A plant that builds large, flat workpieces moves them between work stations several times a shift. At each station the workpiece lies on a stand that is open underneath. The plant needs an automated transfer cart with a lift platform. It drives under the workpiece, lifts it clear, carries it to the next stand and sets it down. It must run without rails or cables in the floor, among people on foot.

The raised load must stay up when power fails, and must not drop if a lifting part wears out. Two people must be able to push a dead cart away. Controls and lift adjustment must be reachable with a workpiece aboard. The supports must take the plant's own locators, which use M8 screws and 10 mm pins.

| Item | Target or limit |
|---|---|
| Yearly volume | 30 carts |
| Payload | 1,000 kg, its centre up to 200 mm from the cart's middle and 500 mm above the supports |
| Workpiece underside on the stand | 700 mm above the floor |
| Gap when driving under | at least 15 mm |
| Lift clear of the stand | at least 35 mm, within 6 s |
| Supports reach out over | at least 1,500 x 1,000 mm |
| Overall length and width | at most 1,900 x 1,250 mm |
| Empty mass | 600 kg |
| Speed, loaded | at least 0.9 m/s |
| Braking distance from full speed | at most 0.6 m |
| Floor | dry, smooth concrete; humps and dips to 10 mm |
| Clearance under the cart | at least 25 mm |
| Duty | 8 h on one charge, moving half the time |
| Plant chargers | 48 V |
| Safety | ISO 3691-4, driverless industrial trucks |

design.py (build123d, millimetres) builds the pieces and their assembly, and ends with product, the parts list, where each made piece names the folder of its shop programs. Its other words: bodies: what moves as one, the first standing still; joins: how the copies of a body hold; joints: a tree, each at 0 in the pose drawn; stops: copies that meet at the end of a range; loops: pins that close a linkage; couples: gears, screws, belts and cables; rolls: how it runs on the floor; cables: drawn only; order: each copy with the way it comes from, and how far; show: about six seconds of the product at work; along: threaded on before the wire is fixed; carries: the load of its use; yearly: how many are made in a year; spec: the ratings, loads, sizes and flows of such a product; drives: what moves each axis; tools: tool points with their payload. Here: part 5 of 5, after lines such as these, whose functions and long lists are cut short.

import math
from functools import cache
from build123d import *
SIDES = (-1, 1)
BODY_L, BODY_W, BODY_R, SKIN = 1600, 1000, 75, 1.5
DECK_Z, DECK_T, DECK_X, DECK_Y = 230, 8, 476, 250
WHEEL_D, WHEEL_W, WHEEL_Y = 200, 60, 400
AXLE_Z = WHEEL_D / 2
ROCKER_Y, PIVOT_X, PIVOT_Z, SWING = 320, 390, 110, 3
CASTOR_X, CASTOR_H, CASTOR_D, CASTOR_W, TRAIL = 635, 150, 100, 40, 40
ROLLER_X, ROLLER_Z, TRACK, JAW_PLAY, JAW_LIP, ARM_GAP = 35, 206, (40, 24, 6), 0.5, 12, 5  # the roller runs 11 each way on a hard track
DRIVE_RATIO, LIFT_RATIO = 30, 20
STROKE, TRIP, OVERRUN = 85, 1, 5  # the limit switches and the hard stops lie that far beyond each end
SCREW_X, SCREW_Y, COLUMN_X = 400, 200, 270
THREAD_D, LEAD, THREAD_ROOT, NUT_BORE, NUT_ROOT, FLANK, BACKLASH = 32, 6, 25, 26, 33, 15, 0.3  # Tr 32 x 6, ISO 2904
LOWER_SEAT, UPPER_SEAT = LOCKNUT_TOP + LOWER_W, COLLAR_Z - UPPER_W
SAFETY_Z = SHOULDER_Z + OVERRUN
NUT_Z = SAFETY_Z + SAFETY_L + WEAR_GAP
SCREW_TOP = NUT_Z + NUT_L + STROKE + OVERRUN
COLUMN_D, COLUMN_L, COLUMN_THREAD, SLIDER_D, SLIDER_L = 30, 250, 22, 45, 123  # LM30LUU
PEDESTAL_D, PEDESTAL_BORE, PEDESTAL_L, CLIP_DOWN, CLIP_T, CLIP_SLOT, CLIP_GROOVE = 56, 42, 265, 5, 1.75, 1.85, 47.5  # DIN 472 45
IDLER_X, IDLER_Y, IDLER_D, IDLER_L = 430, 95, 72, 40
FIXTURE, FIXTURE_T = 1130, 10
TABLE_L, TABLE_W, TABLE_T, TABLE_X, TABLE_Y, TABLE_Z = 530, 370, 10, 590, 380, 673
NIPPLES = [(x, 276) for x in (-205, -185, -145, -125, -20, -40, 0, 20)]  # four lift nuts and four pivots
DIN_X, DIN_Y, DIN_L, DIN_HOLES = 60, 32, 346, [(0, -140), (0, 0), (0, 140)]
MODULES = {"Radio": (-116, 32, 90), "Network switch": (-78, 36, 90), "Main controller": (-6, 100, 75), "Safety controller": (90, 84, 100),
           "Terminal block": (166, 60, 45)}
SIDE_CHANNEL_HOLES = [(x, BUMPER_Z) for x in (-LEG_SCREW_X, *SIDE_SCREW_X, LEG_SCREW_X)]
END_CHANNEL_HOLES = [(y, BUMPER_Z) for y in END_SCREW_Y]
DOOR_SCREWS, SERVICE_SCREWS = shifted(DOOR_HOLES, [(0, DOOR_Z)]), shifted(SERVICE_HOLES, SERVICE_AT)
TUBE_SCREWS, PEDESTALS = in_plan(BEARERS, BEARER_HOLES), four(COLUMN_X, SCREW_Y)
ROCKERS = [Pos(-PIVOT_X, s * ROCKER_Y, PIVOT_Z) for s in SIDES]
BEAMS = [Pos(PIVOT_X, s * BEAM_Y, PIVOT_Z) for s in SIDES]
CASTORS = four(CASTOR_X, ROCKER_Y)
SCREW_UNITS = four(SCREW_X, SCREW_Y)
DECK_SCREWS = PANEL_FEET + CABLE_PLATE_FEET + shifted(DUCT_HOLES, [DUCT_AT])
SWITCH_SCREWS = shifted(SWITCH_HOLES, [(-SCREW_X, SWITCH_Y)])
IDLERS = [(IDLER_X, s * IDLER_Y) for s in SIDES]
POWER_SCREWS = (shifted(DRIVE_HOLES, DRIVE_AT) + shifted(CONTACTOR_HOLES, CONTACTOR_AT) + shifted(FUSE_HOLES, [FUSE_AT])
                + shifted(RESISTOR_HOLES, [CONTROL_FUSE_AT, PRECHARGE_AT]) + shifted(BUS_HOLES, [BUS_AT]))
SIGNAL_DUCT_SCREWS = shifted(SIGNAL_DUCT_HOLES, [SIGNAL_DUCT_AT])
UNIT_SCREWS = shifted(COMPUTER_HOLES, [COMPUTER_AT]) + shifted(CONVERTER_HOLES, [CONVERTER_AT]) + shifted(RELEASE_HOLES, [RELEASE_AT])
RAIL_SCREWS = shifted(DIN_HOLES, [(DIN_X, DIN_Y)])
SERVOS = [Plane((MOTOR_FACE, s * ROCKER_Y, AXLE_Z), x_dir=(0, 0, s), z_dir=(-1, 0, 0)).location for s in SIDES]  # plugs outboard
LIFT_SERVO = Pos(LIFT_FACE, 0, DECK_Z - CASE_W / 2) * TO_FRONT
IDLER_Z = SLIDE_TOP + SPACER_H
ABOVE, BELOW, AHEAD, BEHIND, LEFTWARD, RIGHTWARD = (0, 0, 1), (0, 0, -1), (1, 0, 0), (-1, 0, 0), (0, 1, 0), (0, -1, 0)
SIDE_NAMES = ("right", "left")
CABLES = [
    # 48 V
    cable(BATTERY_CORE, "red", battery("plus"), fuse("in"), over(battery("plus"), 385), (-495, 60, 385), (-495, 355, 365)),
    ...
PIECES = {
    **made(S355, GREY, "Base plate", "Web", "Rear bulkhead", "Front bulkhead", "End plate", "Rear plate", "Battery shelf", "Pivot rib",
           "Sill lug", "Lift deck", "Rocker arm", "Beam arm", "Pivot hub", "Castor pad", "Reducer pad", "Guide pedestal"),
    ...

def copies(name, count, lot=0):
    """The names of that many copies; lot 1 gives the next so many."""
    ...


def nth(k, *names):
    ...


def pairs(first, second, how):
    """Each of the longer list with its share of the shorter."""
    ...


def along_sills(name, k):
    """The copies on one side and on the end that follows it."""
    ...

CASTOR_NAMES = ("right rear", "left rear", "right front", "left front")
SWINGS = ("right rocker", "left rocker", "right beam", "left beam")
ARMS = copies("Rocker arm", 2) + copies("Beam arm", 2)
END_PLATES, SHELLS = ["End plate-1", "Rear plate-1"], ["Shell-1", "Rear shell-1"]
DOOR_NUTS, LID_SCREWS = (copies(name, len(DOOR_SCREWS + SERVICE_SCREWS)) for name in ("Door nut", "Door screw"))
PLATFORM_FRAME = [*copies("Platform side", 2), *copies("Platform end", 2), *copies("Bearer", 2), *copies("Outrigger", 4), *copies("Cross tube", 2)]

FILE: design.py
LIFTED = {
    "Lift nut": 4, "Safety nut": 4, "Nut pin": 8, "Wear switch": 4, "Wear switch nut": 4,
    "Hose fitting": 4, "Nut tube": 4, "Nut screw": 16, "Guide column": 4, "Platform deck": 1, "Spacer block": 8, "Tube screw": 8,
    "Column screw": 4, "Fixture dowel": 2, "Fixture base": 1, "Fixture screw": 8, "Support foot": 4, "Support post": 8, "Arm tie": 4,
    "Left arm": 4, "Right arm": 4, "Arm nut": 32, "Foot screw": 16, "Support plate": 4, "Table screw": 32, "Beam post": 2, "Beam tube": 1,
    "Beam cap": 1, "Bridge leg": 4, "Bridge top": 2, "Rest post": 2, "Leg screw": 16, "Stop block": 2, "Stop block screw": 4,
}


def castor_mount(k):
    return nth(k, "Castor pad", "Castor plate") + copies("Castor screw", 4, k)


BODIES = {
    "chassis": ["Base plate-1"],
    **{f"{side} rocker": nth(k, "Rocker arm", "Pivot hub", "Reducer pad", "Roller track", "Drive reducer", "Drive stator", "Drive brake", "Drive encoder")
       + castor_mount(k) + copies("Pivot bush", 2, k) + copies("Reducer screw", 4, k) + copies("Servo screw", 4, k) for k, side in enumerate(SIDE_NAMES)},
    **{f"{side} beam": nth(k, "Beam arm", "Follower stud", "Follower washer", "Follower nut") + nth(k + 2, "Pivot hub") + castor_mount(k + 2)
       + copies("Pivot bush", 2, k + 2) for k, side in enumerate(SIDE_NAMES)},
    **{f"{side} roller": nth(k, "Follower roller") for k, side in enumerate(SIDE_NAMES)},
    **{f"{side} wheel": nth(k, "Drive output", "Wheel hub", "Tyre") + copies("Wheel screw", 6, k) for k, side in enumerate(SIDE_NAMES)},
    **{f"{side} rotor": nth(k, "Drive rotor", "Drive input") for k, side in enumerate(SIDE_NAMES)},
    **{f"{name} fork": nth(k, "Castor fork") for k, name in enumerate(CASTOR_NAMES)},
    **{f"{name} castor wheel": nth(k, "Castor wheels") for k, name in enumerate(CASTOR_NAMES)},
    "platform": PLATFORM_FRAME + [copy for name, count in LIFTED.items() for copy in copies(name, count)],
    **{f"screw {k + 1}": nth(k, "Lift screw", "Lower cone", "Upper cone", "Locknut", "Screw pulley", "Locking assembly", "Stop washer",
                             "Washer pin", "Washer screw") for k in range(4)},
    "lift pulley": nth(0, "Lift output", "Drive pulley", "Pulley washer", "Pulley screw"),
    "lift rotor": nth(0, "Lift rotor", "Lift input"),
    **{f"{side} idler": nth(k, "Idler roller") for k, side in enumerate(SIDE_NAMES)},
}


def hinge(name, on, at, axis, moves=None, **more):
    return {"name": name, "type": "hinge", "on": on, "moves": moves or name, "at": list(at), "axis": list(axis), **more}


JOINTS = [
    *[hinge(name, "chassis", place.position, LEFTWARD, range=[-SWING, SWING], holds_by="load") for name, place in zip(SWINGS, ROCKERS)],
    *[hinge(name, "chassis", place.position, LEFTWARD) for name, place in zip(SWINGS[2:], BEAMS)],
    *[hinge(f"{side} roller", f"{side} beam", (ROLLER_X, s * ROCKER_Y, ROLLER_Z), LEFTWARD) for s, side in zip(SIDES, SIDE_NAMES)],
    *[hinge(f"{side} wheel", f"{side} rocker", (0, s * WHEEL_Y, AXLE_Z), LEFTWARD) for s, side in zip(SIDES, SIDE_NAMES)],
    *[hinge(f"{side} rotor", f"{side} rocker", place.position, AHEAD) for place, side in zip(SERVOS, SIDE_NAMES)],
    *[hinge(f"{name} swivel", SWINGS[k], (*CASTORS[k], CASTOR_H - 20), ABOVE, f"{name} fork") for k, name in enumerate(CASTOR_NAMES)],
    *[hinge(f"{name} castor wheel", f"{name} fork", (x - TRAIL, y, CASTOR_D / 2), LEFTWARD) for (x, y), name in zip(CASTORS, CASTOR_NAMES)],
    {"name": "lift", "type": "slide", "on": "chassis", "moves": "platform", "at": [*PEDESTALS[0], DECK_Z + PEDESTAL_L - SLIDER_L / 2],
     "axis": list(ABOVE), "range": [-OVERRUN, STROKE + OVERRUN]},
    *[hinge(f"screw {k + 1}", "chassis", (x, y, DECK_Z + UPPER_SEAT), ABOVE) for k, (x, y) in enumerate(SCREW_UNITS)],
    hinge("lift pulley", "chassis", (SCREW_X, 0, DECK_Z), ABOVE),
    hinge("lift rotor", "chassis", LIFT_SERVO.position, AHEAD),
    *[hinge(f"{side} idler", "chassis", (x, y, IDLER_Z + IDLER_L / 2), ABOVE) for (x, y), side in zip(IDLERS, SIDE_NAMES)],
]
LOOPS = [{"between": [f"{side} rocker", f"{side} roller"], "type": "slot", "at": [ROLLER_X, s * ROCKER_Y, ROLLER_Z], "axis": list(LEFTWARD),
          "along": list(AHEAD)} for s, side in zip(SIDES, SIDE_NAMES)]
COUPLES = [
    *[{"follows": f"{side} rotor", "drive": f"{side} wheel", "ratio": DRIVE_RATIO, "between": nth(k, "Drive input", "Drive output"), "unit": True}
      for k, side in enumerate(SIDE_NAMES)],
    # The motor turns the reducer, its pulley the belt, the belt all four screws, and these raise the nuts; told from the lift's end
    *[{"follows": f"screw {k + 1}", "drive": "lift", "ratio": -360 / LEAD, "between": nth(k, "Lift screw", "Lift nut")} for k in range(4)],
    {"follows": "lift pulley", "drive": "screw 3", "between": ["Drive pulley-1", "Screw pulley-3"], "belt": "Belt-1"},
    {"follows": "lift rotor", "drive": "lift pulley", "ratio": LIFT_RATIO, "between": ["Lift input-1", "Lift output-1"], "unit": True},
    *[{"follows": f"{side} idler", "drive": "lift pulley", "between": [f"Idler roller-{k + 1}", "Drive pulley-1"], "belt": "Belt-1", "crossed": True}
      for k, side in enumerate(SIDE_NAMES)],
]
STOPS = [
    {"joint": "lift", "at": -OVERRUN, "between": ["Safety nut-1", "Lift screw-1"]},
    {"joint": "lift", "at": STROKE + OVERRUN, "between": ["Lift nut-1", "Stop washer-1"]},
    *[{"joint": name, "at": at, "between": [arm, f"Buffer-{n}"]} for name, arm, buffers in zip(SWINGS, ARMS, ((2, 1), (3, 4)))
      for at, n in zip((-SWING, SWING), buffers)],
]

# Welds are MIG fillets; the sheet covers are TIG welded and ground flush
JOINS = [
    *pairs([*copies("Web", 2), "Rear bulkhead-1", "Front bulkhead-1", *END_PLATES, *copies("Sill lug", 12),
            *copies("Scanner post", 2)], ["Base plate-1"], "weld"),
    *[join for plate in ("Rear bulkhead-1", "Front bulkhead-1", *END_PLATES, "Battery shelf-1", "Lift deck-1")
      for join in pairs(copies("Web", 2), [plate], "weld")],
    *pairs(["Rear bulkhead-1", "Rear plate-1"], ["Battery shelf-1"], "weld"),
    *pairs(copies("Tray lug", 4), copies("Web", 2) * 2, "weld"),
    *pairs(["Rear bulkhead-1", "Front bulkhead-1", *copies("Cover post", 4)], ["Lift deck-1"], "weld"),
    *[join for plates in (["Base plate-1"], copies("Web", 2), ["Lift deck-1"]) for join in pairs(copies("Pivot rib", 8), plates, "weld")],
    *pairs(copies("Sill lug", 12), copies("Side sill", 4), "weld"),
    *pairs(copies("End sill", 2), END_PLATES, "weld"),
    *[join for name in ("Pivot hub", "Castor pad") for join in pairs(copies(name, 4), ARMS, "weld")],
    *[join for name in ("Reducer pad", "Roller track") for join in pairs(copies(name, 2), ARMS[:2], "weld")],
    *pairs(["Rear shell-1", "Recess box-1"], ["Shell-1"], "weld"),
    *[join for shell in SHELLS for join in pairs(copies("Ledge", 2), [shell], "weld")],
    *pairs(copies("Waist wall", 2), copies("Ledge", 2), "weld"),
    *pairs(copies("Joint plate", 4), copies("Side channel", 2), "weld"),
    *pairs([*copies("Cover corner", 4), "Soffit-1"], ["Top cover-1"], "weld"),
    *pairs(copies("Cover corner", 4), ["Soffit-1"], "weld"),
    ["Centre soffit-1", "Centre panel-1", "weld"],
    *[join for end in copies("Platform end", 2) for join in pairs(copies("Platform side", 2) + copies("Bearer", 2), [end], "weld")],
    *[join for tube in copies("Cross tube", 2) for join in pairs(copies("Bearer", 2), [tube], "weld")],
    *pairs(copies("Outrigger", 4), copies("Bearer", 2) * 2, "weld"),
    *pairs(copies("Outrigger", 4), copies("Platform side", 2) * 2, "weld"),
    *pairs(PLATFORM_FRAME + copies("Spacer block", 8), ["Platform deck-1"], "weld"),
    *[join for name in ("Support foot", "Arm tie") for join in pairs(copies("Support post", 8), copies(name, 4), "weld")],
    *[join for name in ("Left arm", "Right arm") for join in pairs(copies(name, 4), copies("Arm tie", 4), "weld")],
    *[join for piece in ("Beam tube-1", "Beam cap-1") for join in pairs(copies("Beam post", 2), [piece], "weld")],
    ["Beam tube-1", "Beam cap-1", "weld"],
    *pairs(copies("Bridge leg", 4), copies("Bridge top", 2), "weld"),
    *pairs(copies("Pivot bush", 8), copies("Pivot hub", 4), "press"),
    *pairs(copies("Tyre", 2), copies("Wheel hub", 2), "press"),
    *pairs(copies("Block dowel", 8), ["Base plate-1"], "press"),
    *pairs(copies("Housing dowel", 8), ["Lift deck-1"], "press"),
    *pairs(copies("Nut pin", 8), copies("Lift nut", 4), "press"),
    *pairs(copies("Fixture dowel", 2), ["Spacer block-1", "Spacer block-4"], "press"),
    *[join for ring in ("Lower cup", "Upper cup", "Bearing seal") for join in pairs(copies(ring, 4), copies("Screw housing", 4), "press")],
    *[join for name in ("Upper cone", "Washer pin") for join in pairs(copies(name, 4), copies("Lift screw", 4), "press")],
    *pairs(copies("Standoff", 4) + copies("Tray nut", len(UNIT_SCREWS + RAIL_SCREWS)), ["Control tray-1"], "press"),
    *pairs([*copies("Bracket nut", 4), "Earth nut-1"], ["Shell-1"], "press"),
    *pairs(copies("Bracket nut", 4, 1) + copies("Panel nut", 4) + DOOR_NUTS, ["Rear shell-1"], "press"),
    *pairs(copies("Panel nut", 4, 1), ["Battery door-1"], "press"),
    *pairs(copies("Cover nut", 4), ["Top cover-1"], "press"),
    *[join for kind in ("Side", "End") for join in pairs(copies(f"{kind} cable bush", 2), copies(f"{kind} channel", 2), "press")],
    *[join for k in range(2) for nuts, sills in zip(along_sills("Sill nut", k), (copies("Side sill", 2, k), nth(k, "End sill")))
      for join in pairs(nuts, sills, "crimp")],
    *[join for n, side in enumerate(("Right", "Left")) for join in pairs(copies("Arm nut", 32)[n::2], copies(f"{side} arm", 4), "crimp")],
    *pairs([f"{name}-1" for name in MODULES], ["DIN rail-1"], "clamp"),
    *[join for name in ("Lift screw", "Screw pulley") for join in pairs(copies("Locking assembly", 4), copies(name, 4), "clamp")],
    *pairs(copies("Grommet", 4), ["Cable plate-1", "Power panel-1"], "snap"),
    *pairs(copies("Bore circlip", 4), copies("Guide pedestal", 4), "snap"),
    *[join for kind in ("Side", "End") for join in pairs(copies(f"{kind} edge", 2), copies(f"{kind} channel", 2), "snap")],
    *pairs(copies("Long LED bar", 2), SHELLS, "glue"),
    *pairs(copies("Corner LED bar", 2), ["Shell-1"], "glue"),
    *pairs(copies("Tube wiper", 4), ["Centre panel-1"], "glue"),
    *[join for kind in ("Long", "Corner") for join in pairs(copies(f"{kind} lens", 2), copies(f"{kind} LED bar", 2), "glue")],
]


# Order of assembly

def put(names, way=ABOVE, travel=500, **more):
    return {"put": [names] if isinstance(names, str) else names, "from": list(way), "travel": travel, **more}


def first(name):
    return {"put": [name]}


def group(name, steps, way=ABOVE, travel=700):
    return [{"group": name, "steps": steps}, put(f"@{name}", way, travel)]


def against(way):
    return tuple(-v for v in way)


def inside(names, way, reach=60):
    """Raised inside the shell, then moved to its wall."""
    return {"put": [names] if isinstance(names, str) else names, "path": [[reach * v for v in way], [0, 0, -400]]}


def pivot_steps(k, out):
    bushes, blocks = copies("Pivot bush", 2, k), copies("Pivot block", 2, k)
    return [put(bushes[0], against(out), 200), put(bushes[1], out, 200), put(f"Pivot pin-{k + 1}", out, 250),
            put(blocks[0], against(out), 200), put(blocks[1], out, 200),
            put(f"Keeper-{k + 1}", BELOW, 150), put(copies("Keeper screw", 2, k), out, 150), put(f"Hose fitting-{k + 5}", out, 150)]


def castor_steps(k):
    return [put(nth(k, "Castor plate", "Castor fork", "Castor wheels"), BELOW, 250), put(copies("Castor screw", 4, k), BELOW, 250)]


def servo_steps(name, k, lot, way):
    return [put(nth(k, f"{name} stator", f"{name} rotor", f"{name} brake", f"{name} encoder"), way, 300), put(copies("Servo screw", 4, lot), way, 300)]


def rocker_steps(k, out):
    return [first(ARMS[k]), put(f"Pivot hub-{k + 1}", out, 150), put(nth(k, "Castor pad", "Reducer pad"), BELOW, 200),
            put(f"Roller track-{k + 1}", out, 50), *pivot_steps(k, out),
            put(nth(k, "Drive reducer", "Drive output", "Drive input"), BELOW, 250), put(copies("Reducer screw", 4, k)),
            *servo_steps("Drive", k, k, AHEAD), *castor_steps(k)]


def beam_steps(k, out):
    return [first(ARMS[k]), put(f"Pivot hub-{k + 1}", out, 150), put(f"Castor pad-{k + 1}", BELOW, 200), *pivot_steps(k, against(out)),
            *castor_steps(k)]


def follower_steps(k, out):
    """The stud goes through the rocker's jaw into the beam."""
    unit = [{"put": nth(k, "Follower stud", "Follower roller")}, put(f"Follower washer-{k + 1}", out, 60)]
    return [{"group": f"follower {k + 1}", "steps": unit}, {"put": [f"@follower {k + 1}"], "path": [[-61 * v for v in out], [0, 0, 400]]},
            put(f"Follower nut-{k + 1}", out, 200)]


def wheel_steps(k, out):
    """Up between the sills, and in on to its pilot. A worn tyre leaves the same way: the cart stands on trestles, the side bumper is
    off, and each screw is turned to the notch in the shell."""
    return [{"group": f"wheel {k + 1}", "steps": [first(f"Wheel hub-{k + 1}"), put(f"Tyre-{k + 1}", out, 100)]},
            {"put": [f"@wheel {k + 1}"], "path": [[35 * v for v in out], [0, 0, -250]]}, put(copies("Wheel screw", 6, k), out, 200)]


def screw_steps(k):
    shaft = [first(f"Lift screw-{k + 1}"), put(f"Upper cone-{k + 1}", BELOW, 80)]
    return [first(f"Screw housing-{k + 1}"), put(f"Lower cup-{k + 1}", BELOW, 60), put(f"Upper cup-{k + 1}"), *group(f"shaft {k + 1}", shaft),
            put(f"Bearing seal-{k + 1}"), put(f"Lower cone-{k + 1}", BELOW, 60), put(f"Locknut-{k + 1}", BELOW, 60)]


def guide_steps(k):
    return [first(f"Guide pedestal-{k + 1}"), *[put(name) for name in nth(k, "Linear bush", "Bore circlip")]]


def table_steps(k):
    return [first(f"Support foot-{k + 1}"), put(copies("Support post", 2, k)), put(f"Arm tie-{k + 1}"),
            put(nth(k, "Left arm", "Right arm")), put(copies("Arm nut", 8, k))]


def scanner_steps(k):
    return [first(f"Scanner shelf-{k + 1}"), put(copies("Level screw", 3, k)), put(copies("Shelf nut", 3, k)),
            put(nth(k, "Scanner", "Scanner keypad")), put(copies("Scanner screw", 4, k), BELOW)]


def light_steps(k, s):
    return [inside(f"Long LED bar-{k + 1}", (0, -s, 0)), inside(f"Corner LED bar-{k + 1}", (-1, -s, 0), 8),
            put(f"Long lens-{k + 1}", (0, s, 0), 50), put(f"Corner lens-{k + 1}", (1, s, 0), 100)]


def bumper_steps():
    faces = [(kind, k + 1, way, screws) for k in range(2)
             for kind, way, screws in zip(("Side", "End"), (OUTWARD[k], ENDS[k]), along_sills("Channel screw", k))]
    return [put(copies("Shim", 2 * len(SIDE_CHANNEL_HOLES + END_CHANNEL_HOLES)), BELOW, 50),
            *[step for k, way in enumerate(OUTWARD) for step in
              group(f"side channel {k + 1}", [first(f"Side channel-{k + 1}"), put(copies("Joint plate", 2, k), BELOW, 50)], way, 250)],
            *[put(f"End channel-{k + 1}", way, 250) for k, way in enumerate(ENDS)],
            *[put([*screws, f"{kind} cable bush-{n}"], way, 100) for kind, n, way, screws in faces],
            *[put(f"{kind} edge-{n}", way, 250) for kind, n, way, _ in faces]]


OUTWARD = (RIGHTWARD, LEFTWARD)
ENDS = (AHEAD, BEHIND)
CHASSIS_STEPS = [
    first("Base plate-1"), put(copies("Web", 2)), put(["Rear bulkhead-1", "Front bulkhead-1"]), put(copies("Tray lug", 4)), put(END_PLATES),
    put("Battery shelf-1"), put(copies("Pivot rib", 8) + copies("Sill lug", 12) + copies("Scanner post", 2)),
    put(copies("Side sill", 4) + copies("End sill", 2)), put("Lift deck-1"), put(copies("Cover post", 4)),
]
GEARMOTOR_STEPS = [
    first("Motor plate-1"), put(nth(0, "Lift reducer", "Lift output", "Lift input"), BELOW, 250), put(copies("Lift reducer screw", 4)),
    *servo_steps("Lift", 0, 2, BEHIND), put("Drive pulley-1"), put("Pulley washer-1"), put("Pulley screw-1"),
    put(copies("Idler slide", 2) + copies("Jack block", 2)), put(copies("Slide washer", 4) + copies("Jack block washer", 4)),
    put(copies("Slide bolt", 4) + copies("Jack block screw", 4)),
    *[step for k in range(2) for step in group(f"jack {k + 1}", [first(f"Jack screw-{k + 1}"), put(f"Jack nut-{k + 1}", BEHIND, 60)], AHEAD, 100)],
]
TRAY_STEPS = [
    first("Control tray-1"), put(copies("Standoff", 4) + copies("Tray nut", len(UNIT_SCREWS + RAIL_SCREWS)), BELOW, 80), put("DIN rail-1"), put(copies("Rail screw", 3)),
    *[{"put": [f"{name}-1"], "path": [[0, DIN_Y + (DIN_L + width) / 2 + 5 - y, 0], [0, 0, 200]]} for name, (y, width, _) in MODULES.items()],
    put(["Navigation computer-1", "Converter-1", "Release unit-1", "Light board-1"]),
    put(copies("Unit screw", len(UNIT_SCREWS)) + copies("Board screw", 4)),
]
PANEL_STEPS = [
    first("Power panel-1"), put("Signal duct-1"), put(copies("Power screw", len(POWER_SCREWS + SIGNAL_DUCT_SCREWS))[len(POWER_SCREWS):]),
    put([*copies("Servo drive", 3), *copies("Contactor", 2), "Fuse holder-1", "Control fuse-1", "Precharge unit-1", "Bus block-1"], LEFTWARD, 200),
    put(copies("Power screw", len(POWER_SCREWS)) + copies("Grease nipple", len(NIPPLES)) + copies("Grommet", 2, 1), LEFTWARD, 200),
]
DOOR_STEPS = [
    first("Battery door-1"), put(copies("Panel nut", 4, 1), AHEAD, 50), put("Touch screen-1", BEHIND, 100), put(copies("Panel screw", 4, 1), BEHIND, 50),
]
SHELL_STEPS = [
    first("Shell-1"), put("Rear shell-1"), *[inside(copies("Bracket nut", 4, k), against(out)) for k, out in enumerate(OUTWARD)],
    inside(copies("Panel nut", 4) + DOOR_NUTS[:len(DOOR_SCREWS)], AHEAD), inside(DOOR_NUTS[len(DOOR_SCREWS):], RIGHTWARD), inside("Earth nut-1", BEHIND),
    inside("Recess box-1", LEFTWARD), put(copies("Ledge", 2)), put(copies("Waist wall", 2)),
    put("Charging socket-1", RIGHTWARD, 100), inside(copies("Socket screw", 4), LEFTWARD), *light_steps(0, -1), *light_steps(1, 1),
    inside(["Speaker-1", "Buzzer-1"], BEHIND), put([*copies("Sounder screw", 6), "Earth screw-1", "Stop button-1"], AHEAD, 100),
    inside(["Earth lug-1", "Contact block-1"], BEHIND), inside("Lug nut-1", BEHIND),
    put(["Stop button-2", "Isolator-1", "Reset button-1", "Release switch-1", "Antenna-1"], BEHIND, 100), put(copies("Panel screw", 4), BEHIND, 50),
    inside([*copies("Contact block", 4)[1:], "Antenna nut-1"], AHEAD),
]
PLATFORM_STEPS = [
    first("Platform end-1"), put("Platform side-1"), put("Platform side-2"), put("Platform end-2"), put(copies("Bearer", 2)),
    put(copies("Outrigger", 4) + copies("Cross tube", 2)), put("Platform deck-1"), put(copies("Spacer block", 8)),
]
FIXTURE_STEPS = [
    first("Fixture base-1"),
    *[step for k in range(4) for step in group(f"table frame {k + 1}", table_steps(k))], put(copies("Foot screw", 16), BELOW, 100),
    *group("centre beam", [first("Beam tube-1"), put(copies("Beam post", 2)), put("Beam cap-1")]),
    *[step for k in range(2) for step in group(f"bridge {k + 1}", [first(f"Bridge top-{k + 1}"), put(copies("Bridge leg", 2, k), BELOW)])],
    put(copies("Rest post", 2) + copies("Stop block", 2)), put(copies("Leg screw", 16), BELOW, 100), put(copies("Stop block screw", 4)),
    put(copies("Support plate", 4)), put(copies("Table screw", 32)),
]
TOP_STEPS = [*group("platform weldment", PLATFORM_STEPS), put(copies("Fixture dowel", 2)), *group("fixture", FIXTURE_STEPS),
             put(copies("Fixture screw", 8)), put(copies("Guide column", 4), BELOW, 100), put(copies("Column screw", 4))]
CENTRE_STEPS = [first("Centre panel-1"), put("Centre soffit-1", BELOW, 100), put(copies("Tube wiper", 4), BELOW, 100)]

COVER_STEPS = [first("Top cover-1"), inside(copies("Cover nut", 4), RIGHTWARD), put(copies("Cover corner", 4), BELOW, 100), put("Soffit-1", BELOW, 100)]
ORDER = [
    # Chassis
    *group("chassis weldment", CHASSIS_STEPS),
    *[put(nuts, way, 60) for k in range(2) for nuts, way in zip(along_sills("Sill nut", k), (OUTWARD[k], ENDS[k]))],
    put(copies("Buffer", 4) + copies("Block dowel", 8) + copies("Housing dowel", 8)),
    {"put": ["Static strap-1"], "path": [[6, 0, 0], [0, 0, -150]]}, {"put": ["Strap screw-1"], "path": [[460, 0, 0], [0, 0, 500]]},
    *group("camera", [first("Camera bracket-1"), put("Floor camera-1", BELOW, 150), put(copies("Camera screw", 2))]),
    put(copies("Camera bracket screw", 2)),
    # Running gear
    *[step for k, out in enumerate(OUTWARD) for step in group(f"rocker {k + 1}", rocker_steps(k, out))],
    *[step for k, out in enumerate(OUTWARD) for step in group(f"beam {k + 1}", beam_steps(k + 2, out))], put(copies("Block screw", 16)),
    *[step for k, out in enumerate(OUTWARD) for step in follower_steps(k, out) + wheel_steps(k, out)],
    put(copies("Wheel guard", 2)), put(copies("Guard screw", 4)),
    # Control tray and the scanners' seats
    *group("controls", TRAY_STEPS), put(copies("Tray washer", 4)), put(copies("Tray screw", 4)),
    put(copies("Scanner seat", 2)), put(copies("Seat screw", 4)),
    # Lift, on the milled deck
    *[step for k in range(4) for step in group(f"screw unit {k + 1}", screw_steps(k))], put(copies("Housing screw", 16)),
    *[step for k in range(4) for step in group(f"guide {k + 1}", guide_steps(k))], put(copies("Pedestal screw", 16)),
    *group("lift gearmotor", GEARMOTOR_STEPS), put(copies("Motor plate screw", 4)),
    put(copies("Screw pulley", 4)), put(copies("Locking assembly", 4)),  # still slack
    {"put": ["Belt-1"], "in_place": "wound"},  # the endless belt is laid slack over the flanges before the idlers go on
    put(copies("Idler spacer", 2)), *[put(nth(k, "Idler sleeve", "Idler roller")) for k in range(2)], put(copies("Idler screw", 2)),
    *[put(f"{name}-{k + 1}", ABOVE, SCREW_TOP - z + 60, lead=LEAD, at=[x, y, DECK_Z]) for name, z in (("Safety nut", SAFETY_Z), ("Lift nut", NUT_Z))
      for k, (x, y) in enumerate(SCREW_UNITS)],
    put(copies("Nut pin", 8)),
    # Timing: the belt is tensioned, and each screw is turned in its slack pulley until its nut, held with the port inboard, stands at a
    # gauge on the milled deck, near the top of its stroke. Then the locking assemblies are tightened, with the four nuts within 0.05
    # of one height. A new belt is timed the same way
    put(copies("Stop washer", 4)), put(copies("Washer pin", 4)), put(copies("Washer screw", 4)),
    put(copies("Nut tube", 4)), put(copies("Wear switch", 4)), put(copies("Wear switch nut", 4)), put(copies("Nut screw", 16)),
    *[{"put": copies("Hose fitting", 2, k), "path": [[20 * v for v in way], [0, 0, 400]]} for k, way in enumerate(ENDS)],
    # Electrics
    *group("limit switches", [first("Switch bracket-1"), put(copies("Limit switch", 2), RIGHTWARD, 60), put(copies("Switch nut", 2), LEFTWARD, 60)]),
    {"group": "power panel", "steps": PANEL_STEPS}, {"put": ["@power panel"], "path": [[0, 0, 15], [0, 300, 0]]},
    {"put": ["Cable plate-1"], "path": [[0, 0, 15], [0, -300, 0]]}, put("Duct-1"),
    put(copies("Deck screw", len(DECK_SCREWS + SWITCH_SCREWS))), put(copies("Grommet", 2), RIGHTWARD, 100),
    # The shell comes down on the sill lugs' toes with play all round, and is packed and screwed with the bumper
    *group("lower shell", SHELL_STEPS), *bumper_steps(),
    *[put(copies(name, count, k), side, 100) for k, side in enumerate(OUTWARD) for name, count in (("Joint bracket", 2), ("Bracket screw", 4))],
    *[step for k in range(2) for step in group(f"scanner {k + 1}", scanner_steps(k))], put(copies("Shelf washer", 4)), put(copies("Shelf screw", 4)),
    *group("centre panel", CENTRE_STEPS), put(copies("Cover screw", 4)),
    # Platform, fixture and columns go on as one, and come off so. The columns run into their bushes first and lead the nut tubes'
    # spigots into their seats; the screws are tightened after one stroke, when each column and tube has found its place
    *group("top", TOP_STEPS), put(copies("Tube screw", 8)),
    # The top cover slides on after the platform, and off with the load aboard: under it lie the scanners, controllers, belt tensioners and pulleys
    *group("cover", COVER_STEPS, RIGHTWARD, BODY_W + 100), put(copies("Cover screw", 4, 1), LEFTWARD, 50),
    # Behind door and service covers lie the battery, fuses, drives and grease nipples
    *group("battery", [first("Battery-1"), put("Battery plate-1", BEHIND, 80), put(copies("Battery screw", 2), BEHIND, 80)], BEHIND, 450),
    put(copies("Battery plate screw", 4), BEHIND, 150), *group("door", DOOR_STEPS, BEHIND, 150), put(LID_SCREWS[:len(DOOR_SCREWS)], BEHIND, 50),
    put(copies("Service cover", 3), LEFTWARD, 100), put(LID_SCREWS[len(DOOR_SCREWS):], LEFTWARD, 50),
]

PAYLOAD = 1000
product = {
    "name": "Automated transfer cart with lift platform",
    "yearly": 30,
    "pieces": PIECES,
    "bodies": BODIES,
    "joins": JOINS,
    "joints": JOINTS,
    "loops": LOOPS,
    "stops": STOPS,
    "couples": COUPLES,
    "drives": [
        # 3.2 N m x 30 x 0.9, and the reducer's limit
        *[{"joint": f"{side} wheel", "by": nth(k, "Drive stator", "Drive rotor"), "rated": 85, "peak": 250, "speed": 573, "brake": True}
          for k, side in enumerate(SIDE_NAMES)],
        # 3.5 N m x 20 x 0.85 on a lead of 6 at an efficiency of 0.35; the drive limits its peak to the belt's 1.7 kN
        {"joint": "lift", "by": nth(0, "Lift stator", "Lift rotor"), "rated": 21000, "peak": 31000, "speed": 15, "brake": True},
    ],
    # The workpiece lies on the four plates and the beam, with its centre within 200 mm of the middle and 500 mm of the plates;
    "tools": [{"on": "Beam cap-1", "at": [0, 0, TABLE_Z], "payload_kg": PAYLOAD}],
    "rolls": {"along": list(AHEAD), "wheels": [[f"{side} wheel", f"Tyre-{k + 1}"] for k, side in enumerate(SIDE_NAMES)]
              + [[f"{name} castor wheel", f"Castor wheels-{k + 1}"] for k, name in enumerate(CASTOR_NAMES)]},
    # 48 V rail, 100 Ah pack, 80 A, 160 A for seconds: battery plus > 125 A fuse > isolator > contactor 1 > contactor 2 > bus block,
    #   and battery minus > bus block, in 25 mm2. The bus block feeds each drive through a 50 A fuse in 10 mm2 (26 A, 78 A peak).
    #   The side socket charges the pack at 50 A through two cores of 16 mm2, and is dead until the pilot line finds its charger.
    # Behind the isolator a 15 A fuse feeds, in 2.5 mm2, the converter and the precharge unit, which bridges the contactors for two
    #   seconds before they close.
    # 24 V rail, 12 A: the converter feeds the fused terminal block, and from there computer, controllers, switch, radio, release
    #   unit and light board (2 A). Its earth terminal bonds the shell to rail, tray and chassis.
    # Right wheel, lift and left wheel motors: servo drives 1, 2 and 3, each by an orange motor cable (three phases and earth of 4 mm2,
    #   30 A in free air, and the drive's 24 V, 0.5 A brake output) and a green encoder cable. Each drive has a violet control cable
    #   from the safety controller: CAN, 24 V and two safe-torque-off channels.
    # The wheel drives hand their encoders' sin/cos signals on to the safety controller, by green cables. It watches speed, direction
    #   and standstill, and switches the scanners' fields to suit, down to the docking field.
    # Safety controller, by yellow cables: two stop buttons and the reset button (at their contact blocks), two scanners and four
    #   bumper edges. Its outputs hold both contactors' coils. In a stop the drives brake at 1 m/s2,
    #   or at 0.5 in a curve; then the contactors drop and the
    #   brakes shut. The lift runs only at standstill with the docking field clear, since the platform comes down close over the cover.
    # The two limit switches go to the lift drive's own limit inputs, which stop it within 1 mm. The four wear switches go by
    #   grey cables to its enable input, in series: a nut that has worn by 1 mm, or a broken cable, lets the lift come down but not rise.
    # A dead cart is pushed away: the key switch on the rear lets the release unit open both wheel brakes from its own battery, by
    #   blue cables to the wheel drives' release inputs. It tells the safety controller, which keeps the torque off.
    # Main controller, by grey cables: the pack's data line, the precharge coil, speaker, buzzer and light board.
    # Computer: floor camera, touch screen, its gyro, and both scanners' scan data by way of the switch. Radio: antenna. Light board:
    #   four LED bars, by blue cables. No fan is needed.
    # Eight white hoses lead from the grease nipples on the power panel to the four lift nuts and the four pivots.
    # Cables are bundled and tied every 200 mm, and beside each plug; the ties are left out
    "cables": CABLES,
    "order": ORDER,
    "show": [{"move": {"roll": 600}, "seconds": 1.5}, {"move": {"lift": STROKE}, "seconds": 2}, {"move": {"roll": 0}, "seconds": 1.5},
             {"move": {"lift": 0}, "seconds": 2}],
    "carries": [{"on": copies("Support plate", 4), "newtons": round(9.81 * PAYLOAD)}],
    "spec": {"grams": 600000, "size": [2 * TABLE_X + TABLE_L, FIXTURE, TABLE_Z], "volts": 48, "run_hours": 8},
}
